Subject: one humanoid on wheels for our visitor studies

Hello,

Our university laboratory studies how visitors behave towards a robot. We need one wheeled humanoid, this year, and no series follows. It rolls up to people in our exhibition hall, looks at them, talks and listens, bows, gestures, shows text and pictures, and hands over small things. Our technicians will maintain it with hand tools.

Our gesture software addresses 24 driven axes; how you share them out is up to you. The eyes should be between 1.2 and 1.6 m above the floor. Either hand must hold out 0.5 kg at least 550 mm from the shoulder. It should travel at 0.4 m/s or more on level indoor floors, dry, at 15 to 30 °C.

Its foot must stay within 750 mm, so that people can stand close. With its arms hanging it has to pass our double doors, 1,100 mm clear. The stage lift sets a limit of 100 kg. Our chargers and bench supplies are 24 V; we expect 1.5 hours of full work at about 400 W.

Visitors, children among them, will touch it. It needs an emergency stop to ISO 13850. Gaps that close at moving joints should leave 25 mm for a finger (ISO 13854), or be too narrow for one to enter. It must notice people on every side, and we must be able to free somebody while the drives are dead.

We have €60,000 for materials, bought parts and outside work. I assume you are equipped like other prototype builders: machining, sheet metal and welding, printing in plastics, forming and painting in house or nearby, foundries and moulders on call, and the usual catalogues for drives and electronics.

Could you send us a concept with your reasoning?

Kind regards,
Head of laboratory

**Design reasoning**

**What the gestures ask of the drives**

1. Load cases. I place the grip point 650 mm from the shoulder: 290 mm of upper arm, 250 mm of forearm and 110 mm of hand. I estimate upper arm, forearm and hand at 2.7, 1.2 and 1.1 kg. A level arm then needs 9.81 × (2.7 × 0.15 + 1.2 × 0.35 + 1.1 × 0.60 + 0.5 × 0.65) = 18 N m at the shoulder. The elbow needs about 6 N m. A 20° bow with both loaded arms held out puts an estimated 76 N m on the waist.

2. Sharing out 24 axes. Two wheels turn the whole body, so the waist only bows. Each arm gets shoulder pitch, shoulder roll, elbow, forearm twist and wrist (10). Each hand has three fingers with one motor each (6), and a link rod bends each second joint. The neck pans and tilts (2). The eyes share one tilt and pan separately (3). Rotation of the upper arms would add axes 25 and 26, so I give it up.

**Staying upright on a 676 mm foot**

3. Batteries as ballast. Full work takes 400 W × 1.5 h = 600 Wh. Two 12 V 40 Ah lead batteries hold 960 Wh, weigh 26 kg and hang 38 mm above the floor. Lithium would save about 18 kg and meet the mass limit. But four castors carry 790 N and resist tipping forwards with 790 N × (213 − 24) mm = 149 N m when their trail points inwards. With lithium that falls to about 116 N m, while a bow plus a stop at 1 m/s² needs an estimated 76 + 53 = 129 N m. Lead is also cheaper, but it overloads the stage lift. So lithium must replace it, and an interlock must let the robot roll only with torso upright and arms hanging, and bow only at rest with arms hanging. Without the arms' 2 × 18 N m a bow needs 76 − 36 = 40 of the 116 N m; braking hard while upright has to be worked out anew.

4. Six wheels on one floor. Rigid drive wheels between four castors could lose contact on an uneven floor. Each 200 mm wheel therefore slides with its motor on two guide rods, 12 mm down and 15 mm up. Springs and its own weight press it down with 145 N. At a friction of 0.7 that grips 101 N; the rated 10 N m gives 100 N. The motor supplies 3.7 × 3 = 11 N m before belt losses.

**Joints that visitors can touch**

5. Waist. A worm gear with 0.2° of play would let the crown, 833 mm higher, rock by 3 mm. I take a hollow size 32 strain wave unit, 160 to 1 and good for 137 N m. Motor and belt give 0.29 × 3 × 160 = 139 N m, about 90 after losses, against 76. The waist block is 156 mm deep, which leaves about 25 mm behind the chest shell at the deepest bow.

6. Shoulders. Size 17 units bear 24 N m lasting, against 18. For pitch I repeat the waist's motor and belt to save a second motor type, and limit the current to protect the gear. The same motor on the roll axis would stick out of the shoulder. A frameless 60 mm motor (0.5 × 100 = 50 N m before losses) sits inside the 104 mm barrel instead.

7. Elbow. A size 14 gear gives 10 N m against 6; its motor supplies 0.15 × 101 = 15 N m before losses. Bevel gears to a motor in the upper arm would add play and take the circuit board's room. The motor therefore stands outside the fork, which the doors allow. The axis lies 20 mm in front of the tubes, so the crook stays 26.7 mm open at 95°. This makes the legs left and right pieces.

8. Arm tube. The upper arm is a 70 × 3 mm aluminium tube with a window over the board. With 6 N m of twist the open section sees about 6,000 × 3 / (165 × 27 / 3) = 12 N/mm².

9. Wrist and hand. Twist and wrist give 3 N m each; hand and load need about 1.2. The link rod turns the fingertip faster than the finger, which stretches the pad's 75 mm lever to about 90 mm. A finger then gives 0.5 N m / 90 mm = 5.6 N at its pad, so two against the thumb grip with 11 N. At a friction of 0.5 on both sides that holds 11 N, against a load of 5 N.

10. Head. Neck and head weigh an estimated 2.6 kg; at 0.1 m from the tilt axis they need at most 2.6 N m. Each neck motor gives 1.1 × 3 = 3.3 N m, rated 3. The eye bar needs under 0.2 kg × 9.81 × 35 mm = 0.07 N m, and its servo gives 0.17.

**Power, cables and stopping**

11. The stop button drops a contactor, which cuts the motor supply and closes the brakes. Computer and encoders stay on. Four held buttons release the brakes from a fused supply that reaches no motor.

12. A 12 mm power trunk and a 7 mm signal trunk rise through the 100 mm column. Arm cables pass through the hollow gears of the shoulder pitch and loop behind each elbow. Sixteen ultrasonic and sixteen infrared rangers ring the foot. Gears, motors, bearings, drives, 14 inch screen, cameras and computer are bought.

**Making a single robot**

- Plates: aluminium, cut by laser; threads and reamed holes follow in jigs. One dowel of each pair sits in a slot, so their distance needn't agree.
- Joint pieces: milled from blocks in two set-ups, or turned.
- Foot: rolled drum and spun cone in aluminium sheet. A pressed skirt would need dies for one part.
- Chest: 3 mm ABS, vacuum-formed with 3° of draft. Front and back are alike, so one tool serves both.
- Head shells: nylon powder printing, which needs no mould. Rims end in lips, not feather edges.

**Order of assembly and service**

1. Build the joints' units on the bench.
2. Fit posts, wheel units, castors and battery trays to the base plate; add deck, column and cone.
3. Fit the waist, then torso frame, computer, screen and neck.
4. Add the rear panel and the arms, threading their cables.
5. Fit head frame and eyes, then belt hoods and shells.
6. Slide in the batteries and close drum, door and hatch. These come off first for service.

**Check against the brief**

- 24 axes: met.
- Eye height: met, 1,412 mm.
- Foot: met, 676 mm.
- Doors: met, 932 mm over the elbow motors.
- Mass: missed. The floor carries 790 + 2 × 145 = 1,080 N, or 110 kg. Lithium makes it about 92 kg, which the scales must confirm, as the saving is an estimate.
- Speed: met, 48 rpm × π × 0.2 m = 0.5 m/s.
- Reach: met, 650 mm. Holding 0.5 kg there: to be tested, as the arm's masses are estimates.
- 24 V: met by the drives; whether your chargers suit lithium has to be checked. 1.5 hours at 400 W: to be tested.
- Emergency stop, freeing a person and noticing people: to be tested. With its brake released the torso only creeps, as its drive shorts the motor. A hand crank on that motor must let a helper raise it; a full bow takes 20 / 360 × 3 × 160 = 27 turns.
- Finger gaps: to be tested with a gauge at every joint. The elbow's 26.7 mm holds only while its drive keeps to 95°, as it has no hard stop, and the waist's 25 mm has no reserve. Both need hard stops out of fingers' reach, the waist's early enough to add a reserve that has to be worked out.
- Dry rooms: met; bearings are shielded, and little else is sealed. Cooling at 30 °C: to be tested.
- Service with hand tools: to be tested; covers and batteries are held by socket screws.
- €60,000: not costed. The shared motor and the single chest tool serve it; lithium costs more.

Weak spots:
- From a standstill it climbs sills of only about 4 mm.
- Braking hard in a full bow takes an estimated 146 of the 149 N m. With lithium's 116 N m the robot would tip over, so the interlock must prevent it.
- At rest in a bow, a push from behind of (116 − 40) N m / 1.1 m = 69 N at the shoulders tips it over. Whether that is enough among visitors has to be tested.
- Twist, wrist and neck have no brakes and may sink when power is cut.
- The stop button is on the back. A second one must go on the front, in series with it.

The model that follows has none of these five changes yet. All five hold up its release.

design.py (build123d, millimetres) builds the pieces and their assembly, and ends with product, the parts list, where each made piece names the folder of its shop programs. Its other words: bodies: what moves as one, the first standing still; joins: how the copies of a body hold; joints: a tree, each at 0 in the pose drawn; stops: copies that meet at the end of a range; loops: pins that close a linkage; couples: gears, screws, belts and cables; rolls: how it runs on the floor; springs: their two ends; cables: drawn only; order: each copy with the way it comes from, and how far; show: about six seconds of the product at work; along: threaded on before the wire is fixed; yearly: how many are made in a year; spec: the ratings, loads, sizes and flows of such a product; drives: what moves each axis; tools: tool points with their payload. Part 1 of 6:

FILE: design.py
"""AMI, a wheeled humanoid with 24 driven axes: two wheels, waist, two arms of five axes, six fingers, neck and eyes."""

import contextlib
import functools
import math

from build123d import *


# ---------------------------------------------------------------- Sizes: axes
WHEEL_D, WHEEL_W, TRACK = 200, 50, 480
WAIST_Z = 720
SHOULDER_X, SHOULDER_Z = 330, 1100
ARM_OFFSET = 10  # the arm tubes hang this far outside the roll axis
UPPER_ARM, FOREARM = 290, 250  # axis to axis
ELBOW_OFFSET = 20  # the elbow's axis lies so far before the tubes', which leaves a finger over 25 in the crook of the fully bent arm
TILT_Z = 1345
EYE_X, EYE_Y, EYE_Z = 57, -66, 1412

# ---------------------------------------------------------------- Sizes: skirt and shells
DRUM_R, DRUM_T, DRUM_Z0, DRUM_Z1 = 330, 2, 30, 247
RANGERS, SONAR_Z, INFRARED_Z = 16, 220, 166
SONAR_D, INFRARED_D = 30, 18  # threaded barrels, M30 and M18
CONE_R0, CONE_R1, CONE_Z0, CONE_Z1, CONE_T = 338, 113, 257, 608, 2
CONE_LIP, CONE_HOLE, CONE_BEND = 8, 92, 8
HATCH_UP, HATCH_HALF, HATCH_CORNER = (50, 255), 23, 20  # the opening behind: way up the cone's slope, half angle, corner radius
HATCH_LAP, HATCH_LAP_ANGLE, HATCH_GAP, HATCH_T = 26, 8, 0.3, 2.5
SHELL_DEPTH, SHELL_T, SHELL_DRAFT, SHELL_EDGE = 120, 3, 3, 10  # depth of each half
SHELL_OUTLINE = [(214, 682, 16), (214, 766, 25), (187, 806, 25), (187, 1028, 30), (264, 1028, 16), (264, 1161, 18), (165, 1181, 300)]  # x, z, corner radius
WINDOW_W, WINDOW_H, WINDOW_Z = 308, 196, 990
NOTCH = [(132, 660), (132, 692), (102, 730)]  # over the waist block
SHELL_SCREW_Y, SHELL_SCREW_Z = 72, (835, 940)
SHELL_ARM_HOLE, SHELL_NECK_HOLE, SHELL_SEAM = 70, 44, 0.5
HELMET_R, HELMET_Z, HELMET_RIM_R, HELMET_RIM_Z, HEAD_T = 134, 1419, 127, 1340, 3
BROW_Z, BROW_HALF, BROW_CORNER = 1436, 120, 8
FACE_ROWS = [(1302, 68, 88, 66, 0), (1314, 76, 99, 76, 0), (1326, 85, 107, 86, 0), (1338, 99, 113, 96, 0), (1350, 107, 117, 102, 2), (1362, 111, 119, 105, 12), (1376, 113, 120, 107, 12),
             (1392, 114, 120, 108, 7), (1408, 114, 119, 108, 3), (1426, 113, 117, 107, 0), (1444, 112, 114, 106, 0)]  # z, half width, depth in front, depth behind, height of the nose
FACE_FULLNESS, FACE_SPLIT = 2.3, 14
JAW_LIP, HELMET_LAND = 2.5, 1.5  # thickness of the rim under face and nape, and of the helmet's edges beside the face
EYE_R, EYE_W, EYE_H, EYE_LID = 34, 70, 54, 21
NOSE_HALF = 17
MOUTH_HALF, MOUTH_Z, MOUTH_ARCH, MOUTH_GAP, LIP_HALF, LIP_DROP = 72, 1327, 8, 4, 48, 10
EAR_X, EAR_Z, EAR_R, EAR_H, EAR_TOP = 112, 1420, 46, 88, 1435
EAR_SCREW_Z, FACE_SCREW_Z, NAPE_SCREW_Y, MIC_WAY_Z = 1398, 1382, 25, 1415
MIC_X, MIC_LEAN = 144, 10
TIE_HALF, TIE_Z, TIE_Y = 62, 1273, -27
NECK_D = 38

# ---------------------------------------------------------------- Features that many pieces share
UP, DOWN = (Align.CENTER, Align.CENTER, Align.MIN), (Align.CENTER, Align.CENTER, Align.MAX)
PITCH = {2: 0.4, 2.5: 0.45, 3: 0.5, 4: 0.7, 5: 0.8, 6: 1, 8: 1.25}
CLEAR = {2: 2.4, 2.5: 2.9, 3: 3.4, 4: 4.5, 5: 5.5, 6: 6.6, 8: 9}
CAP_HEAD = {2: 3.8, 2.5: 4.5, 3: 5.5, 4: 7, 5: 8.5, 6: 10, 8: 13}
TAP_DRILL = {2: 1.6, 2.5: 2.05, 3: 2.5, 4: 3.3, 5: 4.2, 6: 5, 8: 6.8}
COUNTERBORE = {2: 4.5, 2.5: 5.5, 3: 6.5, 4: 8, 5: 10, 6: 11, 8: 15}
KEY_DEPTH = {2: (1.2, 1), 4: (2.5, 1.8), 5: (3, 2.3), 6: (3.5, 2.8)}  # DIN 6885, by the key's width: in the shaft, in the hub
LEAD = 0.5  # lead-in chamfer of bores and spigots
PLAY = 0.04  # taken off a spigot's diameter
BARREL_PLAY, TUBE_PLAY = 0.1, 0.4  # the same in the shoulder's barrel, and in drawn tubes
SHAFT_SEAT, BORE_SEAT, SLIDING_SEAT = 0.008, 0.011, 0.01  # on the diameter: one ring of each bearing is tight (k5 or N7), the other slides (g6 or H7)
DOWEL_TIGHT, DOWEL_SLIP = -0.02, 0.02  # on the diameter of the two reamed holes that a dowel joins
DOWEL_D, DOWEL_L, DOWEL_SEAT = 4, 16, 9  # the dowels that locate plates on edge, and how deep they are pressed in
DOWEL_SLOT = 2  # a plate's slot for the second dowel of a pair is so much longer than wide
RELIEF = 0.3  # a face that must not bear beside the true seat stands back so far
EDGE_BREAK = 0.3  # on the cut edges of pieces too large to be tumbled
FLOAT = 0.5  # room beside the ring of a bearing that only carries across its axis
END_PLAY = 0.2  # along a pair of bearings, so that cap and housing don't load them against each other
PRINT_PLAY = 0.6  # on the width of a hole or pocket in a sintered piece
piece = functools.cache


def polar(r, angle):
    return r * math.cos(math.radians(angle)), r * math.sin(math.radians(angle))


def facing(point, way):
    """A place whose z axis points the given way: out of a hole, toward a screw's head."""
    return Plane(point, x_dir=(1, 0, 0) if way[2] else (0, 0, 1), z_dir=way).location


def circle_of(pcd, angles, z=0, way=1):
    """Places on a bolt circle; angles is a list, or a count of evenly spaced ones."""
    angles = [k * 360 / angles for k in range(angles)] if isinstance(angles, int) else angles
    return [facing((*polar(pcd / 2, a), z), (0, 0, way)) for a in angles]


def round_about(r, angles, z, centre=(0, 0)):
    """Places on a cylinder about z, facing outward."""
    return [facing(Vector(*centre, z) + Vector(polar(r, a)), (*polar(1, a), 0)) for a in angles]


def on_face(points, z, way=1):
    return [facing((x, y, z), (0, 0, way)) for x, y in points]


def corners(x, y, about=(0, 0)):
    return [(about[0] + i * x, about[1] + j * y) for i in (-1, 1) for j in (-1, 1)]


def sunk(places, depth):
    return [p * Pos(0, 0, -depth) for p in places]


def chamfered(points):
    """An outline whose corners (a, b, size) are chamfered."""
    out = []
    for before, here, after in zip([points[-1], *points], points, [*points[1:], points[0]]):
        corner = Vector(here[:2])
        out += [tuple(corner + (Vector(p[:2]) - corner).normalized() * here[2])[:2] for p in (before, after)] if len(here) > 2 else [here]
    return out


def outline(points, plane=Plane.XY):
    """A sketch whose corners (x, y, radius) are rounded."""
    with BuildSketch(plane) as sketch:
        area = sum(a[0] * b[1] - a[1] * b[0] for a, b in zip(points, [*points[1:], points[0]]))
        Polygon(*[p[:2] for p in (points if area > 0 else points[::-1])], align=None)
        for p in points:
            if len(p) > 2:
                fillet(sketch.vertices().sort_by_distance((*p[:2], 0))[0], p[2])
    return sketch.sketch


def both_sides(half):
    return [*half, *[(-p[0], *p[1:]) for p in half[::-1]]]


def turned(*points, mode=Mode.ADD):
    """Revolves an outline of (radius, z) or (radius, z, chamfer) about z."""
    revolve(outline(chamfered(points), Plane.XZ), Axis.Z, mode=mode)


def rod(d, z0, z1, at=((0, 0),), mode=Mode.ADD):
    with Locations(*[(x, y, min(z0, z1)) for x, y in at]):
        Cylinder(d / 2, abs(z1 - z0), align=UP, mode=mode)


def block(x0, x1, y0, y1, z0, z1, mode=Mode.ADD):
    with Locations(((x0 + x1) / 2, (y0 + y1) / 2, (z0 + z1) / 2)):
        Box(abs(x1 - x0), abs(y1 - y0), abs(z1 - z0), mode=mode)


def cut_with(places, *profile):
    """Sinks a round cutter, given as (radius, z) from its mouth to its tip, at each place."""
    cutter = Solid.revolve(Face(Wire.make_polygon([(r, 0, z) for r, z in [(0, profile[0][1]), *profile, (0, profile[-1][1])]])), 360, Axis.Z)
    with Locations(*places):
        add(cutter, mode=Mode.SUBTRACT)


def drill(places, d, depth, above=0):
    cut_with(places, (d / 2, above), (d / 2, -depth))


def bore(places, d, depth, lead=LEAD):
    cut_with(places, (d / 2 + lead, 0), (d / 2, -lead), (d / 2, -depth))


def tap(places, m, depth):
    """Blind threads, with the core drilled two pitches further."""
    cut_with(places, (m / 2, 0), (m / 2, -depth), (TAP_DRILL[m] / 2, -depth), (TAP_DRILL[m] / 2, -depth - 2 * PITCH[m]))


def counterbore(places, m, sink, depth):
    cut_with(places, (COUNTERBORE[m] / 2, 0), (COUNTERBORE[m] / 2, -sink), (CLEAR[m] / 2, -sink), (CLEAR[m] / 2, -depth))


def countersink(places, m, depth):
    cut_with(places, (1.12 * m, 0.5), (1.12 * m, 0), (CLEAR[m] / 2, CLEAR[m] / 2 - 1.12 * m), (CLEAR[m] / 2, -depth))


def dowel_holes(places, fit, depth=DOWEL_SEAT + 1, d=DOWEL_D):
    """Reamed; the pilot goes 0.5 further, and ends in the drill's point."""
    pilot = d / 2 - 0.1
    cut_with(places, ((d + fit) / 2, 0), ((d + fit) / 2, -depth), (pilot, -depth), (pilot, -depth - 0.5), (0.1, -depth - 0.5 - 0.6 * (pilot - 0.1)))


def dowel_seats(pairs, thickness, angle=90, under=0):
    """Through a plate that lies on z = under, for pairs of dowels in line at that angle to x: a reamed hole places the first, and a slot as wide only keeps the second from swinging."""
    dowel_holes(on_face(pairs[::2], under + thickness), DOWEL_SLIP, thickness)
    with BuildSketch(Plane.XY.offset(under)) as slots:
        with Locations(*pairs[1::2]):
            SlotCenterToCenter(DOWEL_SLOT, DOWEL_D + DOWEL_SLIP, rotation=angle)
    extrude(slots.sketch, thickness, mode=Mode.SUBTRACT)


def key_seat(middle, floor):
    """The floor of a keyway on the +y side of a shaft along z."""
    return Plane((0, floor, middle), x_dir=(0, 0, 1), z_dir=(0, 1, 0))


def keyway(width, length, middle, floor):
    with BuildSketch(key_seat(middle, floor)) as sketch:
        SlotOverall(length, width)
    extrude(sketch.sketch, width, mode=Mode.SUBTRACT)


# ---------------------------------------------------------------- Skirt
RANGER_ANGLES = [k * 360 / RANGERS - 90 for k in range(RANGERS)]
SEAM_ANGLE, SEAM_GAP = 180 / RANGERS, 0.05  # the drum parts behind its widest line, between two rangers; degrees
DRUM_ARC, DOOR_ARC = (180 - SEAM_ANGLE + SEAM_GAP, 360 + SEAM_ANGLE - SEAM_GAP), (SEAM_ANGLE + SEAM_GAP, 180 - SEAM_ANGLE - SEAM_GAP)
STRIP_HALF, STRIP_T, STRIP_Z, STRIP_SCREW_ANGLE, STRIP_SCREW_Z = 3.5, 4, (36, 241), 1.8, (50, 140, 228)
DOOR_SCREW_ANGLES, DRUM_SCREW_Z, COLUMN_PCD = (23, 65, 115, 157), 144, 140
DRUM_SCREW_ANGLES = [a + turn for turn in (0, 180) for a in DOOR_SCREW_ANGLES]  # door and drum each have four in the base plate's rim
SEAMS = (SEAM_ANGLE, 180 - SEAM_ANGLE)
DRUM_HOLES = [*[(a, SONAR_Z, SONAR_D + 0.6) for a in RANGER_ANGLES], *[(a, INFRARED_Z, INFRARED_D + 0.6) for a in RANGER_ANGLES], *[(a, DRUM_SCREW_Z, 5) for a in DRUM_SCREW_ANGLES],
              *[(seam + side * STRIP_SCREW_ANGLE, z, 5) for seam in SEAMS for side in (-1, 1) for z in STRIP_SCREW_Z]]


def in_arc(angle, arc):
    return (angle - arc[0]) % 360 < arc[1] - arc[0]


def rolled(r, thickness, arc, z0, z1):
    """A rolled sheet of that outer radius, between two angles."""
    section = [Vector(*polar(radius, arc[0]), z) for radius, z in ((r - thickness, z0), (r, z0), (r, z1), (r - thickness, z1))]
    revolve(Face(Wire.make_polygon(section)), Axis.Z, arc[1] - arc[0])


def drum_wall(arc):
    with BuildPart() as wall:
        rolled(DRUM_R, DRUM_T, arc, DRUM_Z0, DRUM_Z1)
        chamfer(wall.edges().sort_by(SortBy.LENGTH)[4:], EDGE_BREAK)
        for d in sorted({d for _, _, d in DRUM_HOLES}):
            drill([round_about(DRUM_R, [a], z)[0] for a, z, size in DRUM_HOLES if size == d and in_arc(a, arc)], d, 3 * DRUM_T, above=1)
    return wall.part


@piece
def make_drum():
    """Slides off to the front with its rangers, which opens the front battery and both wheels."""
    return drum_wall(DRUM_ARC)


@piece
def make_drum_door():
    """The drum's rear part, before the rear battery"""
    return drum_wall(DOOR_ARC)


@piece
def make_drum_strip():
    """Lies behind a seam, and takes the screws of drum and door"""
    with BuildPart() as strip:
        rolled(DRUM_R - DRUM_T, STRIP_T, (-STRIP_HALF, STRIP_HALF), *STRIP_Z)
        drill([p for z in STRIP_SCREW_Z for p in round_about(DRUM_R - DRUM_T, (-STRIP_SCREW_ANGLE, STRIP_SCREW_ANGLE), z)], 4, STRIP_T + 1)
    return strip.part


CONE_SLOPE = math.degrees(math.atan2(CONE_Z1 - CONE_Z0, CONE_R0 - CONE_R1))


def on_cone(angle, up):
    """A place on the cone's outer face, that far round from the rear and up the slope; z points out, y up the slope."""
    return Rot(0, 0, 180 + angle) * Pos(0, -CONE_R0, CONE_Z0) * Rot(CONE_SLOPE, 0, 0) * Pos(0, up)


HATCH_SCREWS = [on_cone(0, HATCH_UP[0] - HATCH_LAP / 2), on_cone(0, HATCH_UP[1] + HATCH_LAP / 2),
                *[on_cone(side * (HATCH_HALF + HATCH_LAP_ANGLE / 2), up) for side in (-1, 1) for up in (HATCH_UP[0] + 20, HATCH_UP[1] - 20)]]
RIVET_NUT_D = 6
SWITCH_SEAT, SOCKET_SEAT = on_cone(-55, 110), on_cone(-70, 110)  # main switch and charge socket


def hatch_opening():
    """Seen from above."""
    with BuildSketch() as opening:
        for up, mode in zip(HATCH_UP, (Mode.ADD, Mode.SUBTRACT)):
            Circle(on_cone(0, up).position.Y, mode=mode)
        Polygon((0, 0), polar(2 * CONE_R0, 90 - HATCH_HALF), polar(2 * CONE_R0, 90 + HATCH_HALF), align=None, mode=Mode.INTERSECT)
        fillet(opening.vertices(), HATCH_CORNER)
    return opening.sketch


def cone_line(inset):
    """The cone's outer face, or the one that lies inset under it, from the top hole to the lip."""
    slope = math.radians(CONE_SLOPE)
    return [(CONE_HOLE / 2, CONE_Z1 - inset), (CONE_R1 - inset * math.tan(slope / 2), CONE_Z1 - inset, CONE_BEND - inset),
            (CONE_R0 - inset, CONE_Z0 - inset * math.tan(math.pi / 4 - slope / 2), CONE_BEND - inset), (CONE_R0 - inset, CONE_Z0 - CONE_LIP)]


@piece
def make_cone():
    with BuildPart() as cone:
        revolve(outline([*cone_line(0), *cone_line(CONE_T)[::-1]], Plane.XZ), Axis.Z)
        chamfer(cone.edges().filter_by(GeomType.CIRCLE).group_by(Axis.Z)[0], EDGE_BREAK)
        drill(circle_of(COLUMN_PCD, 6, CONE_Z1), CLEAR[8], CONE_T)
        extrude(hatch_opening(), CONE_Z1, mode=Mode.SUBTRACT)
        drill(HATCH_SCREWS, RIVET_NUT_D, 2 * CONE_T, above=1)
        drill([SWITCH_SEAT], 22.5, 2 * CONE_T, above=1)
        drill([SOCKET_SEAT], 19.5, 2 * CONE_T, above=1)
    return cone.part


@piece
def make_hatch():
    """Opens the deck with its fuses, contactor, safety relay and drives; its slots vent them and the batteries"""
    low, high, half = HATCH_UP[0] - HATCH_LAP, HATCH_UP[1] + HATCH_LAP, HATCH_HALF + HATCH_LAP_ANGLE
    with BuildPart() as hatch:
        section = [(on_cone(-half, up) * Pos(0, 0, out)).position for up, out in ((low, HATCH_GAP), (low, HATCH_T), (high, HATCH_T), (high, HATCH_GAP))]
        revolve(Face(Wire.make_polygon(section)), Axis.Z, 2 * half)
        fillet(hatch.edges().sort_by(SortBy.LENGTH)[:4], HATCH_CORNER)
        with BuildSketch(on_cone(0, 200)):
            with GridLocations(1, 12, 1, 6):
                SlotOverall(100, 4)
        extrude(amount=15, both=True, mode=Mode.SUBTRACT)
        cut_with(HATCH_SCREWS, (2.5, HATCH_T + 1), (2.5, 1), (5.5, 1), (5.5, -1))  # it bears on the rivet nuts' heads
    return hatch.part


# ---------------------------------------------------------------- Chest shells: x across, y up from the window's middle, z out from the seam
def shell_body(inset=0, below=0):
    """The solid that the shell's outer face encloses, or its inner one."""
    spread = below * math.tan(math.radians(SHELL_DRAFT))
    with BuildPart() as body:
        rim = outline(both_sides([(x, z - WINDOW_Z, r) for x, z, r in SHELL_OUTLINE]), Plane.XY.offset(-below)).face()
        if inset != spread:
            rim = Face(rim.outer_wire().offset_2d(spread - inset))
        extrude(rim, SHELL_DEPTH - inset + below, dir=(0, 0, 1), taper=SHELL_DRAFT)
        fillet(body.faces().sort_by(Axis.Z)[-1].edges(), SHELL_EDGE - inset)
    return body.part


SHELL_SIDE = SHELL_OUTLINE[2][0] - (SHELL_SCREW_Y - SHELL_SEAM) * math.tan(math.radians(SHELL_DRAFT))
SHELL_SCREWS = [facing((side * SHELL_SIDE, z - WINDOW_Z, SHELL_SCREW_Y - SHELL_SEAM), (side, 0, 0)) for side in (-1, 1) for z in SHELL_SCREW_Z]
WINDOW_R = 4


def notch_outline():
    return outline(both_sides([(x, z - WINDOW_Z, 10) for x, z in NOTCH]))


@piece
def make_chest_shell():
    """Front and back are alike: the screen shows in one window, the rear panel in the other."""
    with BuildPart() as shell:
        add(shell_body())
        add(shell_body(SHELL_T, 1), mode=Mode.SUBTRACT)
        with BuildSketch(Plane.XY.offset(SHELL_DEPTH)):
            RectangleRounded(WINDOW_W, WINDOW_H, WINDOW_R)
        extrude(amount=-2 * SHELL_T, mode=Mode.SUBTRACT)
        extrude(notch_outline(), SHELL_DEPTH + 1, both=True, mode=Mode.SUBTRACT)
        drill([facing((side * SHELL_OUTLINE[4][0], SHOULDER_Z - WINDOW_Z, 0), (side, 0, 0)) for side in (-1, 1)], SHELL_ARM_HOLE, 10, above=1)
        drill([facing((0, SHELL_OUTLINE[-1][1] - WINDOW_Z, 0), (0, 1, 0))], SHELL_NECK_HOLE, 10, above=1)
        drill(SHELL_SCREWS, CLEAR[4], 2 * SHELL_T, above=1)
    return shell.part


# ---------------------------------------------------------------- Head shells: built about the robot's upright axis
BOW_X, PAD_X = 103, 115  # outer face of the head bow, and of the pads on which the helmet bears


def beside_head(x, y, z):
    return [facing((side * x, y, z), (side, 0, 0)) for side in (-1, 1)]


@functools.cache
def skull(inset=0):
    """The body of face and nape, lofted through full ellipses that carry the nose."""
    sections, angles = [], [*range(90, 250, 20), *range(250, 290, 5), *range(290, 451, 20)]
    for k, (z, half, front, back, nose) in enumerate(FACE_ROWS):
        below, above = FACE_ROWS[max(k - 1, 0)], FACE_ROWS[min(k + 1, len(FACE_ROWS) - 1)]
        wall = inset * math.hypot(1, (above[1] - below[1]) / (above[0] - below[0]))
        z += bool(inset) * ((k == len(FACE_ROWS) - 1) - (k == 0))
        ring = []
        for c, s in (polar(1, a) for a in angles[:-1]):
            x = math.copysign(abs(c) ** (2 / FACE_FULLNESS), c) * (half - wall)
            depth = back if s > 0 else front + nose * math.exp(-((x / NOSE_HALF) ** 2))
            ring.append(Vector(x, math.copysign(abs(s) ** (2 / FACE_FULLNESS), s) * (depth - wall), z))
        sections.append(Wire([Edge.make_spline(ring, periodic=True, parameters=angles)]))
    return Solid.make_loft(sections)


@functools.cache
def skull_wall():
    """Open above and below; the lower rim turns in as a lip."""
    with BuildPart() as wall:
        add(skull())
        add(skull(HEAD_T).split(Plane.XY.offset(FACE_ROWS[0][0] + JAW_LIP)), mode=Mode.SUBTRACT)
        throat = skull(HEAD_T).faces().sort_by(Axis.Z)[0]
        loft([throat, Pos(0, 0, 2 * JAW_LIP) * throat], mode=Mode.SUBTRACT)
    return wall.part


def spheroid(r, h):
    with BuildPart() as body:
        with BuildSketch(Plane.XZ):
            Ellipse(r, h)
            split(bisect_by=Plane.YZ)
        revolve(axis=Axis.Z)
    return body.part


def head_pads(y0, y1):
    for side in (-1, 1):
        block(side * BOW_X, side * PAD_X, y0, y1, FACE_SCREW_Z - 7, EAR_SCREW_Z + 8)


@piece
def make_face_shell():
    with BuildPart() as face:
        add(skull_wall())
        split(bisect_by=Plane.XZ.offset(0.2 - FACE_SPLIT))
        with BuildSketch(Plane.XZ.offset(50)):  # eyes: round below, flat under the brow
            with Locations((-EYE_X, EYE_Z), (EYE_X, EYE_Z)):
                Ellipse(EYE_W / 2, EYE_H / 2)
            with Locations((0, EYE_Z + EYE_LID)):
                Rectangle(4 * EYE_X, EYE_H, align=(Align.CENTER, Align.MIN), mode=Mode.SUBTRACT)
        extrude(amount=90, mode=Mode.SUBTRACT)
        with BuildPart(mode=Mode.SUBTRACT):  # the mouth is a groove, and a second one outlines the lower lip
            with BuildSketch(Plane.XZ.offset(30)):
                with BuildLine():
                    arch = ThreePointArc((-MOUTH_HALF, MOUTH_Z), (0, MOUTH_Z + MOUTH_ARCH), (MOUTH_HALF, MOUTH_Z))
                    lip = ThreePointArc((-LIP_HALF, MOUTH_Z - MOUTH_GAP / 2), (0, MOUTH_Z - LIP_DROP), (LIP_HALF, MOUTH_Z - MOUTH_GAP / 2))
                SlotArc(arch, MOUTH_GAP)
                SlotArc(lip, MOUTH_GAP / 2)
            extrude(amount=110)
            add(skull(HEAD_T / 2), mode=Mode.SUBTRACT)
        head_pads(-9, 9)
        for z, d in ((FACE_SCREW_Z, CLEAR[3]), (EAR_SCREW_Z, CLEAR[4]), (MIC_WAY_Z, 7)):
            drill(beside_head(PAD_X, 0, z), d, 14)
    return face.part


@piece
def make_nape_shell():
    with BuildPart() as nape:
        add(skull_wall())
        split(bisect_by=Plane.XZ.offset(-0.2 - FACE_SPLIT), keep=Keep.BOTTOM)
        head_pads(NAPE_SCREW_Y - 7, NAPE_SCREW_Y + 7)
        for z, m in ((FACE_SCREW_Z, 3), (EAR_SCREW_Z, 4)):
            drill(beside_head(PAD_X, NAPE_SCREW_Y, z), CLEAR[m], 14)
    return nape.part


def helmet_body(inset=0):
    r, low = HELMET_R - inset, (HELMET_RIM_R - inset, HELMET_RIM_Z - (inset != 0))
    with BuildPart() as body:
        with BuildSketch(Plane.XZ):
            with BuildLine():
                RadiusArc((0, HELMET_Z + r), (r, HELMET_Z), r)
                TangentArc((r, HELMET_Z), low, tangent=(0, -1))
                Polyline(low, (0, low[1]), (0, HELMET_Z + r))
            make_face()
        revolve(axis=Axis.Z)
    return body.part.rotate(Axis.Z, 90)


EAR_SEAT_X, EAR_PEG_Z, EAR_PEG_D = 135, 1372, 5
HELMET_SCREW_X = 123  # a second screw under each ear, behind the ear's own, keeps the helmet from turning


@piece
def make_helmet():
    with BuildPart() as helmet:
        add(helmet_body())
        with BuildPart(mode=Mode.SUBTRACT):
            add(helmet_body(HEAD_T))
            with Locations(*beside_head(PAD_X, NAPE_SCREW_Y, EAR_SCREW_Z)):
                Cylinder(7, EAR_SEAT_X - PAD_X, align=UP, mode=Mode.SUBTRACT)
        counterbore(beside_head(EAR_SEAT_X, NAPE_SCREW_Y, EAR_SCREW_Z), 4, EAR_SEAT_X - HELMET_SCREW_X, EAR_SEAT_X - PAD_X)
        extrude(outline(both_sides([(BROW_HALF, HELMET_RIM_Z - 10), (BROW_HALF, BROW_Z, BROW_CORNER)]), Plane.XZ), HELMET_R + 1, mode=Mode.SUBTRACT)  # opening for the face
        land = Plane.YZ.offset(BROW_HALF + HELMET_LAND)  # its side edges are cut back to where the wall is that thick
        kept = land.to_local_coords(section(helmet_body(), land, mode=Mode.PRIVATE))
        with BuildSketch(Plane.YZ) as edges_off:
            with Locations((0, HELMET_RIM_Z)):
                Rectangle(HELMET_R, BROW_Z - HELMET_RIM_Z, align=(Align.MAX, Align.MIN))
            add(kept, mode=Mode.SUBTRACT)
            fillet(edges_off.vertices().group_by(Axis.Y)[-1].sort_by(Axis.X)[-1], BROW_CORNER)
        extrude(amount=HELMET_R, both=True, mode=Mode.SUBTRACT)
        with Locations(*beside_head(PAD_X, 0, EAR_SCREW_Z)):
            Cylinder(7, EAR_SEAT_X - PAD_X, align=UP)
        drill(beside_head(EAR_SEAT_X, 0, EAR_SCREW_Z), CLEAR[4], 21)
        drill(beside_head(EAR_SEAT_X, 0, MIC_WAY_Z), 7, 10)
        drill(beside_head(EAR_SEAT_X, 0, EAR_PEG_Z), EAR_PEG_D + 2 * PRINT_PLAY, 10)
    return helmet.part


MIC_SEAT = Pos(MIC_X, 0, EAR_TOP) * Rot(0, -MIC_LEAN, 0)
EAR_SCREW_X = 143


@piece
def make_ear():
    with BuildPart() as ear:
        with Locations((EAR_X, 0, EAR_Z)):
            add(spheroid(EAR_R, EAR_H).rotate(Axis.Z, 180))
        split(bisect_by=Plane(MIC_SEAT), keep=Keep.BOTTOM)
        split(bisect_by=Plane.XY.offset(HELMET_RIM_Z + 2))
        add(helmet_body(-0.5), mode=Mode.SUBTRACT)
        with Locations(facing((EAR_SEAT_X, 0, EAR_PEG_Z), (1, 0, 0))):  # peg against turning
            Cylinder(EAR_PEG_D / 2, 8, align=DOWN)
        drill([facing((EAR_SEAT_X, 0, EAR_SCREW_Z), (1, 0, 0))], 15, 6)
        cut_with([facing((EAR_SCREW_X, 0, EAR_SCREW_Z), (1, 0, 0))], (4, 20), (4, 0), (CLEAR[4] / 2, 0), (CLEAR[4] / 2, -10))
        drill([MIC_SEAT], 8 + PRINT_PLAY, 12)
        block(HELMET_R - 4, MIC_X + 7, -3.5, 3.5, MIC_WAY_Z - 4, EAR_TOP - 9, Mode.SUBTRACT)  # way of the microphone's lead
    return ear.part


@piece
def make_bow_tie():
    """Two folded wings and a knot, on a collar round the neck; z = 0 at the knot."""
    rows = [(5, 6, 7, 9), (18, 7, 12, 4), (34, 8, 18, -2), (48, 7, 19, -2), (57, 5, 15, -1), (TIE_HALF, 2, 9, 2)]  # x, half thickness, half height, rise
    with BuildPart() as tie:
        for side in (-1, 1):
            for x, thick, high, rise in rows:
                with BuildSketch(Plane.YZ.offset(side * x)):
                    with Locations((TIE_Y, rise)):
                        Ellipse(thick, high)
            loft()
        with BuildSketch(Plane.XZ.offset(NECK_D / 2)):
            with Locations((0, 9)):
                RectangleRounded(18, 19, 5)
        extrude(amount=19)
        fillet(tie.faces().sort_by(Axis.Y)[0].edges(), 3)
        rod(NECK_D + 7, 2, 14)
        block(-6, 6, NECK_D / 2, NECK_D / 2 + 8, 2, 14)  # boss of the set screw's insert
        rod(NECK_D + PRINT_PLAY, -30, 30, mode=Mode.SUBTRACT)
        drill([facing((0, NECK_D / 2 + 8, 8), (0, 1, 0))], 5, 9)
    return tie.part


# ---------------------------------------------------------------- Standard parts
BUTTON_HEAD = {3: (5.7, 1.65), 4: (7.6, 2.2), 5: (9.5, 2.75), 6: (10.5, 3.3)}
TAPPING_HEAD = {2.2: (4, 1.6), 2.9: (5.6, 2.4)}
HEXAGON = {3: 5.5, 4: 7, 6: 10, 8: 13}
KEY_SIZE = {2: 1.5, 2.5: 2, 3: 2.5, 4: 3, 5: 4, 6: 5, 8: 6}
BEARINGS = {688: (8, 16, 5), 6801: (12, 21, 5), 6804: (20, 32, 7), 6806: (30, 42, 7), 6004: (20, 42, 12)}
ARM_COLLAR_R, ARM_LIP_R, AXLE_COLLAR_R, AXLE_LIP_R = 11.75, 14.5, 12.5, 18.5  # shoulders for the inner and outer rings of 6804 and 6004


def journal(number, tight=True):
    """Radius of the shaft under a bearing."""
    return (BEARINGS[number][0] + (SHAFT_SEAT if tight else -SLIDING_SEAT)) / 2


def housing_bore(number, tight=False):
    return BEARINGS[number][1] + (-BORE_SEAT if tight else SLIDING_SEAT)


def hexagon(across, z0, z1, mode=Mode.ADD, turn=0):
    with BuildSketch(Plane.XY.offset(z0)) as sketch:
        RegularPolygon(across / 2, 6, major_radius=False, rotation=turn)
    extrude(sketch.sketch, z1 - z0, mode=mode)


def ring(inner, outer, z0, z1, edge=0.3, mode=Mode.ADD):
    turned((inner / 2, z0, edge), (outer / 2, z0, edge), (outer / 2, z1, edge), (inner / 2, z1, edge), mode=mode)


@piece
def make_cap_screw(m, length):  # ISO 4762
    with BuildPart() as screw:
        turned((0, -length), (m / 2, -length, 0.12 * m), (m / 2, 0), (CAP_HEAD[m] / 2, 0), (CAP_HEAD[m] / 2, m, 0.1 * m), (0, m))
        hexagon(KEY_SIZE[m], 0.45 * m, m, Mode.SUBTRACT)
    return screw.part


@piece
def make_button_screw(m, length):  # ISO 7380
    d, h = BUTTON_HEAD[m]
    with BuildPart() as screw:
        turned((0, -length), (m / 2, -length, 0.12 * m), (m / 2, 0), (d / 2, 0), (d / 2, 0.2 * h), (0.38 * d, 0.7 * h), (0.24 * d, h), (0, h))
        hexagon(0.62 * m, 0.3 * h, h, Mode.SUBTRACT)
    return screw.part


@piece
def make_sunk_screw(m, length):  # ISO 10642
    with BuildPart() as screw:
        turned((0, -length), (m / 2, -length, 0.12 * m), (m / 2, -0.62 * m), (1.12 * m, 0), (0, 0))
        hexagon(0.62 * m, -0.4 * m, 0, Mode.SUBTRACT)
    return screw.part


@piece
def make_set_screw(m, length):  # ISO 4026
    with BuildPart() as screw:
        turned((0, -length), (m / 2, -length, 0.12 * m), (m / 2, 0), (0, 0))
        hexagon(m / 2, -0.4 * length, 0, Mode.SUBTRACT)
    return screw.part


@piece
def make_stud(m, length):  # DIN 976
    with BuildPart() as stud:
        turned((0, -length), (m / 2, -length, 0.12 * m), (m / 2, 0, 0.12 * m), (0, 0))
    return stud.part


@piece
def make_tapping_screw(m, length):  # ISO 7049
    d, h = TAPPING_HEAD[m]
    with BuildPart() as screw:
        turned((0, -length), (m / 2, -length, 0.3 * m), (m / 2, 0), (d / 2, 0), (d / 2, h, 0.4 * h), (0, h))
        for turn in (0, 90):
            with Locations((0, 0, h)):
                Box(0.55 * d, 0.12 * d, h, rotation=(0, 0, turn), mode=Mode.SUBTRACT)
    return screw.part


@piece
def make_panel_nut(across, m, height):
    with BuildPart() as nut:
        hexagon(across, 0, height)
        Hole(m / 2)
    return nut.part


@piece
def make_lock_nut(m):  # ISO 10511
    with BuildPart() as nut:
        hexagon(HEXAGON[m], 0, 0.8 * m)
        turned((0, 0.8 * m), (HEXAGON[m] / 2 - 0.15, 0.8 * m), (HEXAGON[m] / 2 - 0.15, m + 1, 0.4), (0, m + 1))
        Hole(m / 2)
    return nut.part


@piece
def make_rivet_nut():  # M4; the collar that folds behind the sheet is left out
    with BuildPart() as nut:
        turned((2.35, 1), (4.5, 1), (4.5, 0), (RIVET_NUT_D / 2, 0), (RIVET_NUT_D / 2, -10, 0.4), (2, -10), (2, -5.5), (2.35, -5.5))
    return nut.part


@piece
def make_washer(inner, outer, thickness):
    with BuildPart() as washer:
        ring(inner, outer, 0, thickness, thickness / 8)
    return washer.part


@piece
def make_dowel(d, length):  # ISO 2338
    with BuildPart() as dowel:
        turned((0, 0), (d / 2, 0, 0.1 * d), (d / 2, length, 0.1 * d), (0, length))
    return dowel.part


@piece
def make_spring_pin(d, length):  # ISO 8752, as fitted
    with BuildPart() as pin:
        ring(0.6 * d, d, 0, length, 0.08 * d)
        block(-0.06 * d, 0.06 * d, -d, 0, 0, length, Mode.SUBTRACT)
    return pin.part


@piece
def make_bush(d, outer, length, flange=0, play=0.03):
    """Hangs from z = 0; a flange lies above it."""
    r = (d + play) / 2
    with BuildPart() as bush:
        ring(2 * r, outer, -length, 0, 0.2)
        if flange:
            turned((r, -0.3), (outer / 2, -0.3), (outer / 2, 0), (flange / 2, 0), (flange / 2, 1), (r, 1))
    return bush.part


@piece
def make_grommet(hole, wall, *ways):
    """Its outer lip lies on z = 0; ways are its holes, as (x, y, diameter)."""
    r = hole / 2
    with BuildPart() as grommet:
        turned((0, 2), (r + 2.5, 2, 1), (r + 2.5, 0), (r, 0), (r, -wall), (r + 1, -wall), (r - 0.5, -wall - 2), (0, -wall - 2))
        for x, y, d in ways:
            rod(d, -wall - 2, 2, [(x, y)], Mode.SUBTRACT)
    return grommet.part


@piece
def make_tube_grommet(hole, way, tube, wall):
    """As it bends with the wall of a tube that lies along x, under z = 0."""
    with BuildPart() as grommet:
        for d, low, high in ((hole + 5, 0, 2), (hole, -wall, 0), (hole + 5, -wall - 2, -wall)):
            with BuildPart():
                with BuildSketch(Plane.YZ):
                    with Locations((0, -tube / 2)):
                        Circle(tube / 2 + high)
                        Circle(tube / 2 + low, mode=Mode.SUBTRACT)
                extrude(amount=d, both=True)
                rod(d, -tube / 2, 3, mode=Mode.INTERSECT)
        rod(way, -tube / 2, 3, mode=Mode.SUBTRACT)
    return grommet.part


@piece
def make_cable_tie(d, reach=0):
    """Drawn tight round that diameter, and round cables that lie on it and reach that far toward +y."""
    with BuildPart() as tie:
        with BuildSketch():
            for out, mode in ((1, Mode.ADD), (0, Mode.SUBTRACT)):
                with BuildSketch(mode=mode):
                    Circle(d / 2 + out)
                    if reach:
                        add(outline(both_sides([polar(d / 2 + out, 20), (7.5 + out / 2, reach + out, 1.5 + out)])))
        extrude(amount=1.25, both=True)
        block(-2.5, 2.5, -d / 2 - 3.6, -d / 2 - 0.3, -2.35, 2.35)
    return tie.part


@piece
def make_insert():  # heat-set, M4 x 6
    with BuildPart() as insert:
        turned((2, -6), (2.5, -6), (2.5, 0), (2, 0))
    return insert.part


@piece
def make_key(width, length):  # DIN 6885 A, lying along x
    with BuildPart() as key:
        with BuildSketch():
            SlotOverall(length, width)
        extrude(amount=width)
    return key.part


@piece
def make_standoff(across, m, length, stud):
    """Hexagon standoff: the stud points down from z = 0, the thread is in the top."""
    with BuildPart() as standoff:
        hexagon(across, 0, length, turn=30)
        rod(m, -stud, 0)
        drill([Pos(0, 0, length)], m, min(2 * m, length - 2))
    return standoff.part


@piece
def make_inner_ring(number):
    d, outer, width = BEARINGS[number]
    with BuildPart() as race:
        ring(d, d + 0.32 * (outer - d), 0, width)
    return race.part


@piece
def make_outer_ring(number):
    """With its balls and shields."""
    d, outer, width = BEARINGS[number]
    inner, race = (d + 0.32 * (outer - d)) / 2 + 0.1, (d + 0.7 * (outer - d)) / 2
    with BuildPart() as part:
        turned((inner, 0.4), (race, 0.4), (race, 0), (outer / 2, 0, 0.3), (outer / 2, width, 0.3), (race, width), (race, width - 0.4), (inner, width - 0.4))
    return part.part


CIRCLIPS = {16: (15.2, 1), 20: (19, 1.2)}  # DIN 471, by the shaft: groove, thickness


@piece
def make_circlip(d):
    groove, thickness = CIRCLIPS[d]
    with BuildPart() as clip:
        rod(d + 3.6, 0, thickness)
        block(-4, 4, -d / 2 - 3.5, 1 - d / 2, 0, thickness)
        rod(groove, 0, thickness, mode=Mode.SUBTRACT)
        block(-0.8, 0.8, -d, 0, 0, thickness, Mode.SUBTRACT)
        rod(1.6, 0, thickness, [(side * 2.4, -d / 2 - 1.7) for side in (-1, 1)], Mode.SUBTRACT)
    return clip.part


# ---------------------------------------------------------------- Toothed belts, all 3 to 1
SMALL_TEETH, LARGE_TEETH = 20, 60
HTD = {3: dict(teeth=85, width=9, face=10.3, flange=1.2, hub=7.5, line=0.381, back=0.8, tooth=1.15, hubs=(18, 38), screws=(3, 4)),
       5: dict(teeth=80, width=15, face=17, flange=1.5, hub=10, line=0.572, back=1.2, tooth=2.05, hubs=(26, 40), screws=(4, 5))}
PULLEY_PILOT, PULLEY_BORE = 32, 19  # hub and bore of the pulleys that are screwed to a reducer's input


def pitch_radius(pitch, teeth):
    return pitch * teeth / (2 * math.pi)


def pulley_length(pitch):
    return HTD[pitch]["hub"] + HTD[pitch]["face"] + 2 * HTD[pitch]["flange"]


def belt_centres(pitch):
    small, large = pitch_radius(pitch, SMALL_TEETH), pitch_radius(pitch, LARGE_TEETH)
    centres = pitch * HTD[pitch]["teeth"] / 4
    for _ in range(20):
        lean = math.asin((large - small) / centres)
        centres = (pitch * HTD[pitch]["teeth"] - large * (math.pi + 2 * lean) - small * (math.pi - 2 * lean)) / (2 * math.cos(lean))
    return centres


JOINT_BELT, WHEEL_BELT = belt_centres(3), belt_centres(5)


def pulley_body(pitch, teeth, d, hub):
    """The hub stands on z = 0."""
    size = HTD[pitch]
    r, low, high = pitch_radius(pitch, teeth) - size["line"], size["hub"], pulley_length(pitch)
    with BuildSketch(Plane.XY.offset(low)) as rim:
        Circle(r)
        with PolarLocations(r - 0.1 * pitch, teeth):
            Circle(0.32 * pitch, mode=Mode.SUBTRACT)
    extrude(rim.sketch, high - low)
    rod(2 * r + 4.5, low, low + size["flange"])
    rod(2 * r + 4.5, high - size["flange"], high)
    rod(hub, 0, low)
    rod(d, 0, high, mode=Mode.SUBTRACT)


@piece
def make_pulley(pitch, teeth, d, key):
    """The keyway lies toward +y; the set screw over it only keeps the pulley from sliding."""
    size, large = HTD[pitch], teeth == LARGE_TEETH
    with BuildPart() as pulley:
        pulley_body(pitch, teeth, d, size["hubs"][large])
        block(-key / 2, key / 2, 0, d / 2 + KEY_DEPTH[key][1], 0, pulley_length(pitch), Mode.SUBTRACT)
        drill(round_about(size["hubs"][large] / 2, [90], size["hub"] / 2), size["screws"][large], size["hubs"][large] / 2)
    return pulley.part


@piece
def make_input_pulley(size):
    """Six screws go through it into the reducer's input."""
    _, pcd, m = REDUCERS[size]["input"]
    with BuildPart() as pulley:
        pulley_body(3, LARGE_TEETH, PULLEY_BORE, PULLEY_PILOT - PLAY / 2)
        drill(circle_of(pcd, 6, pulley_length(3)), CLEAR[m], pulley_length(3))
    return pulley.part


@piece
def make_belt(pitch):
    """Round the large pulley at the origin and the small one on +x; teeth are drawn on the free runs."""
    size, centres = HTD[pitch], belt_centres(pitch)
    large, small = pitch_radius(pitch, LARGE_TEETH), pitch_radius(pitch, SMALL_TEETH)
    lean = math.degrees(math.asin((large - small) / centres))
    with BuildPart() as belt:
        with BuildSketch():
            for out, mode in ((size["back"], Mode.ADD), (-size["line"], Mode.SUBTRACT)):
                (x0, y0), (x1, y1) = polar(large + out, 90 - lean), polar(small + out, 90 - lean)
                with BuildLine():
                    ThreePointArc((x0, y0), (-large - out, 0), (x0, -y0))
                    Line((x0, -y0), (centres + x1, -y1))
                    ThreePointArc((centres + x1, -y1), (centres + small + out, 0), (centres + x1, y1))
                    Line((centres + x1, y1), (x0, y0))
                make_face(mode=mode)
            run = Vector(centres + x1 - x0, y1 - y0)
            along = [Vector(x0, y0) + run.normalized() * (k + 0.5) * pitch for k in range(3, int(run.length / pitch) - 2)]
            with Locations(*[(p.X, side * p.Y) for p in along for side in (-1, 1)]):
                Circle(0.3 * pitch)
        extrude(amount=size["width"] / 2, both=True)
    return belt.part


# ---------------------------------------------------------------- Motors: the face is z = 0, the shaft points to +z, its key or flat to +y
MOTORS = {"Wheel": dict(body=[(52, 65), (50, 80)], brake=(45, 22), encoder=(40, 18), pilot=(28, 3), pcd=40, m=5, shaft=(12, 38), key=(4, 25)),
          "Joint": dict(body=[(50, 70)], brake=(46, 24), encoder=(40, 16), pilot=(25, 2), pcd=38, m=4, shaft=(8, 33), key=(2, 20)),
          "Elbow": dict(body=[(40, 54)], encoder=(44, 17), brake=(42, 14), pilot=(12, 2), pcd=32, m=3, shaft=(8, 27.5)),
          "Small": dict(body=[(32, 42), (28, 34)], encoder=(26, 16), pilot=(19, 2), pcd=26, m=3, shaft=(8, 24), key=(2, 18))}
FLAT = 0.5  # depth of the flats on motor shafts
GENERATOR_BORE, GENERATOR_SHOULDER = 6, 18  # the elbow motor's shaft is stepped for the wave generator, so far from its face


def motor_screws(kind, z=0, about=(0, 0)):
    return [Pos(*about) * p for p in circle_of(MOTORS[kind]["pcd"], [45, 135, 225, 315], z)]


def motor_end(kind, part):
    """How far behind the face the motor's brake or encoder ends."""
    size = MOTORS[kind]
    names = [name for name in size if name in ("brake", "encoder")]
    return sum(length for _, length in size["body"]) + sum(size[name][1] for name in names[:names.index(part) + 1])


def motor_socket(kind):
    d, length = MOTORS[kind]["encoder"]
    return facing((0, 2 - d / 2, length / 2 - motor_end(kind, "encoder")), (0, -1, 0))


def motor_key(kind):
    """Width, length, middle and floor of the key in the motor's shaft."""
    (d, length), (width, long) = MOTORS[kind]["shaft"], MOTORS[kind]["key"]
    return width, long, length - 1 - long / 2, d / 2 - KEY_DEPTH[width][0]


@piece
def make_motor(kind):
    size, z = MOTORS[kind], 0
    with BuildPart() as motor:
        for d, length in size["body"]:
            turned((0, z), (d / 2, z, 0.5), (d / 2, z - length, 0.5), (0, z - length))
            z -= length
        turned((0, 0), (size["pilot"][0] / 2, 0), (size["pilot"][0] / 2, size["pilot"][1], 0.4), (0, size["pilot"][1]))
        drill([Pos(0, 0, size["pilot"][1])], size["shaft"][0] + 0.1, size["pilot"][1] + 12.1)
        drill(motor_screws(kind), size["m"], 2.25 * size["m"])
    return motor.part


@piece
def make_motor_part(kind, part):
    """Brake or encoder; the encoder has the motor's socket in its side."""
    (d, length), end = MOTORS[kind][part], motor_end(kind, part)
    with BuildPart() as can:
        turned((0, length - end), (d / 2, length - end, 0.5), (d / 2, -end, 1.5), (0, -end))
        if part == "encoder":
            with Locations(motor_socket(kind)):
                Box(length - 4, d / 3, 3, align=UP, mode=Mode.SUBTRACT)
    return can.part


@piece
def make_motor_shaft(kind):
    d, length = MOTORS[kind]["shaft"]
    with BuildPart() as shaft:
        turned((0, -12), (d / 2, -12), (d / 2, length, 0.4), (0, length))
        keyway(*motor_key(kind))
    return shaft.part


@piece
def make_elbow_motor_shaft():
    (d, length), r = MOTORS["Elbow"]["shaft"], (GENERATOR_BORE - SLIDING_SEAT) / 2
    with BuildPart() as shaft:
        turned((0, -12), (d / 2, -12), (d / 2, GENERATOR_SHOULDER), (r, GENERATOR_SHOULDER), (r, length, 0.3), (0, length))
        block(-d, d, GENERATOR_BORE / 2 - FLAT, d, GENERATOR_SHOULDER, length, Mode.SUBTRACT)
        tap([Pos(0, 0, length)], 3, 8)
    return shaft.part


# ---------------------------------------------------------------- Hollow strain wave units: the flange seats on z = 0, the output looks up
REDUCERS = {17: dict(flange=(84, 7), pcd=74, m=3, body=(64, 28.5), face=20, length=56.5, bore=19, shaft=24, output=(54, 40, 3), pilot=32, input=(32, 25.5, 3)),
            32: dict(flange=(147, 11), pcd=132, m=5, body=(115, 32.5), face=25, length=65.5, bore=36, shaft=44, output=(97, 72, 5), pilot=58, input=(54, 45, 4))}
PILOT_L = 2  # of the spigots that centre a link in an output


def input_end(size):
    return REDUCERS[size]["face"] + 1 - REDUCERS[size]["length"]


def output_spigot(size, way):
    """Hangs from z = 0 into the reducer's output; way is the hole through it and the link."""
    r = (REDUCERS[size]["pilot"] - PLAY / 2) / 2
    turned((0, 0), (r, 0), (r, -PILOT_L, LEAD), (0, -PILOT_L))
    rod(way, -PILOT_L, 2 * PILOT_L + 10, mode=Mode.SUBTRACT)


@piece
def make_reducer_housing(size):
    unit = REDUCERS[size]
    (d, depth), (flange, thick), top, room = unit["body"], unit["flange"], unit["face"] - 1, unit["output"][0] / 2 + 0.45
    with BuildPart() as housing:
        turned((unit["shaft"] / 2 + 0.1, -depth), (d / 2, -depth, 0.8), (d / 2, 0), (flange / 2, 0, 0.5), (flange / 2, thick, 0.5), (d / 2, thick), (d / 2, top, 0.8), (room, top), (room, 2), (unit["shaft"] / 2 + 0.1, 2))
        drill(circle_of(unit["pcd"], 12, thick), unit["m"] + 0.5, thick)
    return housing.part


@piece
def make_reducer_output(size):
    unit = REDUCERS[size]
    d, pcd, m = unit["output"]
    with BuildPart() as disc:
        ring(unit["shaft"] + 0.9, d, 2.3, unit["face"], 0.5)
        bore([Pos(0, 0, unit["face"])], unit["pilot"], PILOT_L + 0.5, 0.3)
        drill(circle_of(pcd, 12, unit["face"]), m, 1.5 * m)
    return disc.part


@piece
def make_reducer_input(size):
    unit, low = REDUCERS[size], input_end(size)
    (d, pcd, m), step = unit["input"], -unit["body"][1] - 0.4
    with BuildPart() as shaft:
        turned((unit["bore"] / 2, low, 0.4), (d / 2, low), (d / 2, step), (unit["shaft"] / 2, step), (unit["shaft"] / 2, unit["face"] + 1, 0.5), (unit["bore"] / 2, unit["face"] + 1))
        drill(circle_of(pcd, 6, low, -1), m, 1.5 * m)
    return shaft.part


# ---------------------------------------------------------------- Strain wave cup set, size 14: the circular spline seats on z = 0
SPLINE_D, SPLINE_W, SPLINE_PCD, CUP_R, CUP_END, CUP_PCD, CUP_BORE, CUP_BOSS = 50, 6, 44, 17.65, -18.5, 17, 11, 3
GENERATOR_HUB, GENERATOR_TOP, GENERATOR_SCREW_Z = 14.6, 10, 8


@piece
def make_circular_spline():
    with BuildPart() as spline:
        ring(2 * CUP_R + 0.3, SPLINE_D, 0, SPLINE_W, 0.5)
        drill(circle_of(SPLINE_PCD, 6, SPLINE_W), 3.5, SPLINE_W)
    return spline.part


@piece
def make_flexspline():
    with BuildPart() as cup:
        turned((CUP_BORE / 2, CUP_END), (11.5, CUP_END), (11.5, CUP_END + 0.2), (CUP_R, CUP_END + 0.2, 1.6), (CUP_R, SPLINE_W), (CUP_R - 0.6, SPLINE_W),
               (CUP_R - 0.6, CUP_END + 0.8, 1.3), (11.5, CUP_END + 0.8), (11.5, CUP_END + CUP_BOSS), (CUP_BORE / 2, CUP_END + CUP_BOSS))
        drill(circle_of(CUP_PCD, 6, CUP_END + CUP_BOSS), 3.5, CUP_BOSS)
    return cup.part

@piece
def make_wave_generator():
    with BuildPart() as plug:
        turned((GENERATOR_BORE / 2, 0), (CUP_R - 0.75, 0), (CUP_R - 0.75, 5.7), (15.6, 5.7), (15.6, 4), (13.6, 4), (13.6, 5.7), (GENERATOR_HUB / 2, 5.7), (GENERATOR_HUB / 2, GENERATOR_TOP), (GENERATOR_BORE / 2, GENERATOR_TOP, 0.3))
        drill(round_about(GENERATOR_HUB / 2, [90], GENERATOR_SCREW_Z), 3, GENERATOR_HUB / 2)
    return plug.part


# ---------------------------------------------------------------- Frameless motor 60 x 10, brake and encoder of the shoulder roll
STATOR_D, STATOR_STACK, STATOR_BORE, STATOR_RIM, WINDING_H, ROTOR_BORE = 60, 10, 43, 1.8, 4.5, 33
BRAKE_D, BRAKE_L, BRAKE_PCD, ENCODER_D, ENCODER_L, ENCODER_SCREWS = 48, 14, 41, 28, 8, [(-16, 0), (16, 0)]
BRAKE_ANGLES, TAIL_FLAT, ENCODER_HUB, ENCODER_SCREW_Z = [90, 210, 330], 3, 14, 3.2  # the rotor shaft's flat lies so far from its axis, toward +y


@piece
def make_stator():
    with BuildPart() as stack:
        ring(STATOR_BORE, STATOR_D, 0, STATOR_STACK)
        with Locations((0, 0, STATOR_STACK / 2)):
            with PolarLocations(STATOR_BORE / 2, 18):
                Box(2.4, 1.2, STATOR_STACK, mode=Mode.SUBTRACT)
    return stack.part


@piece
def make_winding():
    with BuildPart() as coils:
        turned((STATOR_BORE / 2 + 1.3, 0), (STATOR_D / 2 - STATOR_RIM, 0), (STATOR_D / 2 - STATOR_RIM, WINDING_H, 1.3), (STATOR_BORE / 2 + 1.3, WINDING_H, 1.3))
        with Locations((0, 0, WINDING_H)):
            with PolarLocations(STATOR_D / 2 - 4.5, 18):
                Box(8, 0.9, 1.5 * WINDING_H, mode=Mode.SUBTRACT)
    return coils.part


@piece
def make_rotor():
    with BuildPart() as rotor:
        ring(ROTOR_BORE, STATOR_BORE - 1.2, -2, STATOR_STACK + 2)
        with Locations((0, 0, STATOR_STACK / 2)):
            with PolarLocations(STATOR_BORE / 2 - 0.6, 20):
                Box(4, 0.5, STATOR_STACK + 4, mode=Mode.SUBTRACT)
    return rotor.part


@piece
def make_brake_body():
    with BuildPart() as brake:
        turned((8, 0), (BRAKE_D / 2, 0), (BRAKE_D / 2, 2), (17.5, 2), (17.5, 1.9), (8, 1.9))  # flange
        ring(11, BRAKE_D, 4.6, BRAKE_L)  # armature and coil
        rod(5.5, 2, 4.6, [polar(BRAKE_PCD / 2, a) for a in BRAKE_ANGLES])
        drill(circle_of(BRAKE_PCD, BRAKE_ANGLES, BRAKE_L), 3.2, BRAKE_L)
        drill(on_face(ENCODER_SCREWS, BRAKE_L), 2, 5)
    return brake.part


@piece
def make_brake_disc():
    """Its D-shaped bore slides on the rotor shaft, so the springs press both faces alike."""
    with BuildPart() as disc:
        turned((4, 0.5), (7, 0.5), (7, 2.1), (17, 2.1), (17, 4.4), (5, 4.4), (5, 9), (4, 9))
        block(-2.7, 2.7, -TAIL_FLAT - PLAY / 2, -4.1, 0.5, 9)
    return disc.part


@piece
def make_encoder_body():
    with BuildPart() as body:
        with BuildSketch():
            SlotOverall(38, 10)
        extrude(amount=2)
        rod(ENCODER_D - 1, 0, ENCODER_L)
        rod(22, 1, ENCODER_L - 1, mode=Mode.SUBTRACT)
        rod(11, 0, ENCODER_L, mode=Mode.SUBTRACT)
        drill(on_face(ENCODER_SCREWS, 2), 2.2, 2)
        drill(round_about(ENCODER_D / 2, [270], ENCODER_SCREW_Z), 4, 4)  # for the hub's set screw
    return body.part


@piece
def make_encoder_disc():
    with BuildPart() as disc:
        turned((4, 1.2), (ENCODER_HUB / 2, 1.2), (ENCODER_HUB / 2, 5.6), (10.5, 5.6), (10.5, 6.6), (4, 6.6))
        drill(round_about(ENCODER_HUB / 2, [270], ENCODER_SCREW_Z), 3, ENCODER_HUB / 2)
    return disc.part


# ---------------------------------------------------------------- Wrist actuator, finger motor and eye servo
WRIST_D, WRIST_L, WRIST_OUT, WRIST_PCD, WRIST_BACK_PCD = 40, 50, 3.5, 18, 30
GEARBOX_HALF, GEARBOX_W, GEARBOX_TOP, FINGER_MOTOR_D, FINGER_MOTOR_END, FINGER_SHAFT = 9, 12, 21, 14, 48, 5
CROSS_PIN, CROSS_PIN_Z = (2, 20), -9  # through the finger motor's shaft
GEARBOX_HOLES = [(-5.5, 16.5), (5.5, 16.5)]
CRANK_R, CRANK_ANGLE = 7.5, 35  # the link rod's fixed pin in the gearbox
SERVO_BODY, SERVO_W, SERVO_H, SERVO_TABS, SERVO_HOLES, HORN_Z, HORN_PCD = (-6, 17), 12, 27, (-7.5, -5.5), [(0, -8.5), (0, 19.5)], 3.5, 8


@piece
def make_wrist_actuator():
    with BuildPart() as case:
        turned((0, 0), (WRIST_D / 2, 0, 0.5), (WRIST_D / 2, WRIST_L, 0.5), (13.2, WRIST_L), (13.2, WRIST_L - 8), (0, WRIST_L - 8))
        drill(circle_of(WRIST_BACK_PCD, [45, 135, 225, 315], 0, -1), 3, 6)
    return case.part


@piece
def make_wrist_output():
    with BuildPart() as flange:
        turned((0, WRIST_L - 7.8), (13, WRIST_L - 7.8), (13, WRIST_L + WRIST_OUT, 0.4), (4, WRIST_L + WRIST_OUT), (4, WRIST_L + WRIST_OUT + 3, 0.4), (0, WRIST_L + WRIST_OUT + 3))
        drill(circle_of(WRIST_PCD, 4, WRIST_L + WRIST_OUT), 3, 6)
    return flange.part


@piece
def make_finger_motor():
    with BuildPart() as motor:
        extrude(outline([(-GEARBOX_HALF, -GEARBOX_HALF, 3), (GEARBOX_HALF, -GEARBOX_HALF, 3), (GEARBOX_HALF, GEARBOX_TOP), (-GEARBOX_HALF, GEARBOX_TOP)]), GEARBOX_W / 2, both=True)
        with Locations(facing((0, GEARBOX_TOP, 0), (0, 1, 0))):
            Cylinder(FINGER_MOTOR_D / 2, FINGER_MOTOR_END - GEARBOX_TOP, align=UP)
        drill(on_face(GEARBOX_HOLES, GEARBOX_W / 2), 3.2, GEARBOX_W)
        drill([Pos(0, 0, GEARBOX_W / 2)], FINGER_SHAFT + 0.06, GEARBOX_W)
        drill([Pos(*polar(CRANK_R, CRANK_ANGLE), GEARBOX_W / 2)], 2, 3.8)
    return motor.part


@piece
def make_finger_shaft():
    with BuildPart() as shaft:
        turned((0, -12), (FINGER_SHAFT / 2, -12, 0.3), (FINGER_SHAFT / 2, 10.5, 0.3), (0, 10.5))
        drill([facing((FINGER_SHAFT / 2, 0, CROSS_PIN_Z), (1, 0, 0))], CROSS_PIN[0], FINGER_SHAFT)
    return shaft.part


@piece
def make_servo():
    with BuildPart() as servo:
        block(-SERVO_W / 2, SERVO_W / 2, *SERVO_BODY, -SERVO_H, 0)
        block(-SERVO_W / 2, SERVO_W / 2, SERVO_BODY[0] - 5, SERVO_BODY[1] + 5, *SERVO_TABS)
        drill(on_face(SERVO_HOLES, SERVO_TABS[1]), 2.4, 2)
        drill([Pos()], 5.1, 6.1)
    return servo.part


@piece
def make_servo_horn():
    with BuildPart() as horn:
        turned((0, -6), (2.5, -6), (2.5, 0.5), (6, 0.5), (6, HORN_Z), (0, HORN_Z))
        drill(circle_of(HORN_PCD, 2, HORN_Z), 2, 3)
    return horn.part


# ---------------------------------------------------------------- Wheels, castors and batteries
AXLE_D, AXLE_KEY, PULLEY_SEAT, PULLEY_KEY = 20, 6, 15, 5
CASTOR_D, CASTOR_H, CASTOR_TRAIL, CASTOR_HOLES, CASTOR_RISE = 75, 100, 24, corners(30.75, 25.75), 40
BATTERY = (197, 165, 170)
BATTERY_POLE, POLE_D, POLE_H, POLE_SINK, POLE_THREAD = (78, 62), 16, 7, 5, 10  # the poles are tapped M6, and end so far under the lid
LUG_W, LUG_T, LUG_END, LUG_TUBE, LUG_BORE, LUG_BARREL = 11, 2, 20.5, 6.8, 4.8, 9  # ring terminal for 10 mm2 and M6
FUSE_CUBE, FUSE_TERMINAL = (20, 14), Pos(38, 0, 21) * Rot(0, 0, 90)  # the fuse on a plus pole: width and height, and its own pole
POLES = [Pos(side * BATTERY_POLE[0], BATTERY_POLE[1], BATTERY[2] - POLE_SINK) * Rot(0, 0, 90) for side in (1, -1)]  # plus, minus
LUG_MOUTH = facing((LUG_END, 0, LUG_TUBE / 2), (1, 0, 0))
CONNECTOR, CONNECTOR_LAP, CONNECTOR_HOLES, CONNECTOR_POLES = (35, 48, 16), 14, [(-13, 24), (13, 24)], 6  # each half of a battery's connector


@piece
def make_wheel_rim():
    with BuildPart() as rim:
        half = WHEEL_W / 2
        turned((AXLE_D / 2, -half, LEAD), (22, -half), (22, -4), (74, -4), (74, -half), (80, -half), (80, half), (74, half), (74, 4), (22, 4), (22, half), (AXLE_D / 2, half))
        block(-AXLE_KEY / 2, AXLE_KEY / 2, 0, AXLE_D / 2 + KEY_DEPTH[AXLE_KEY][1], -half, half, Mode.SUBTRACT)
        drill(circle_of(96, 6, 4), 32, 8)
    return rim.part


@piece
def make_tyre():
    with BuildPart() as tyre:
        revolve(outline([(80, -WHEEL_W / 2), (WHEEL_D / 2, -WHEEL_W / 2, 10), (WHEEL_D / 2, WHEEL_W / 2, 10), (80, WHEEL_W / 2)], Plane.XZ), Axis.Z)
    return tyre.part
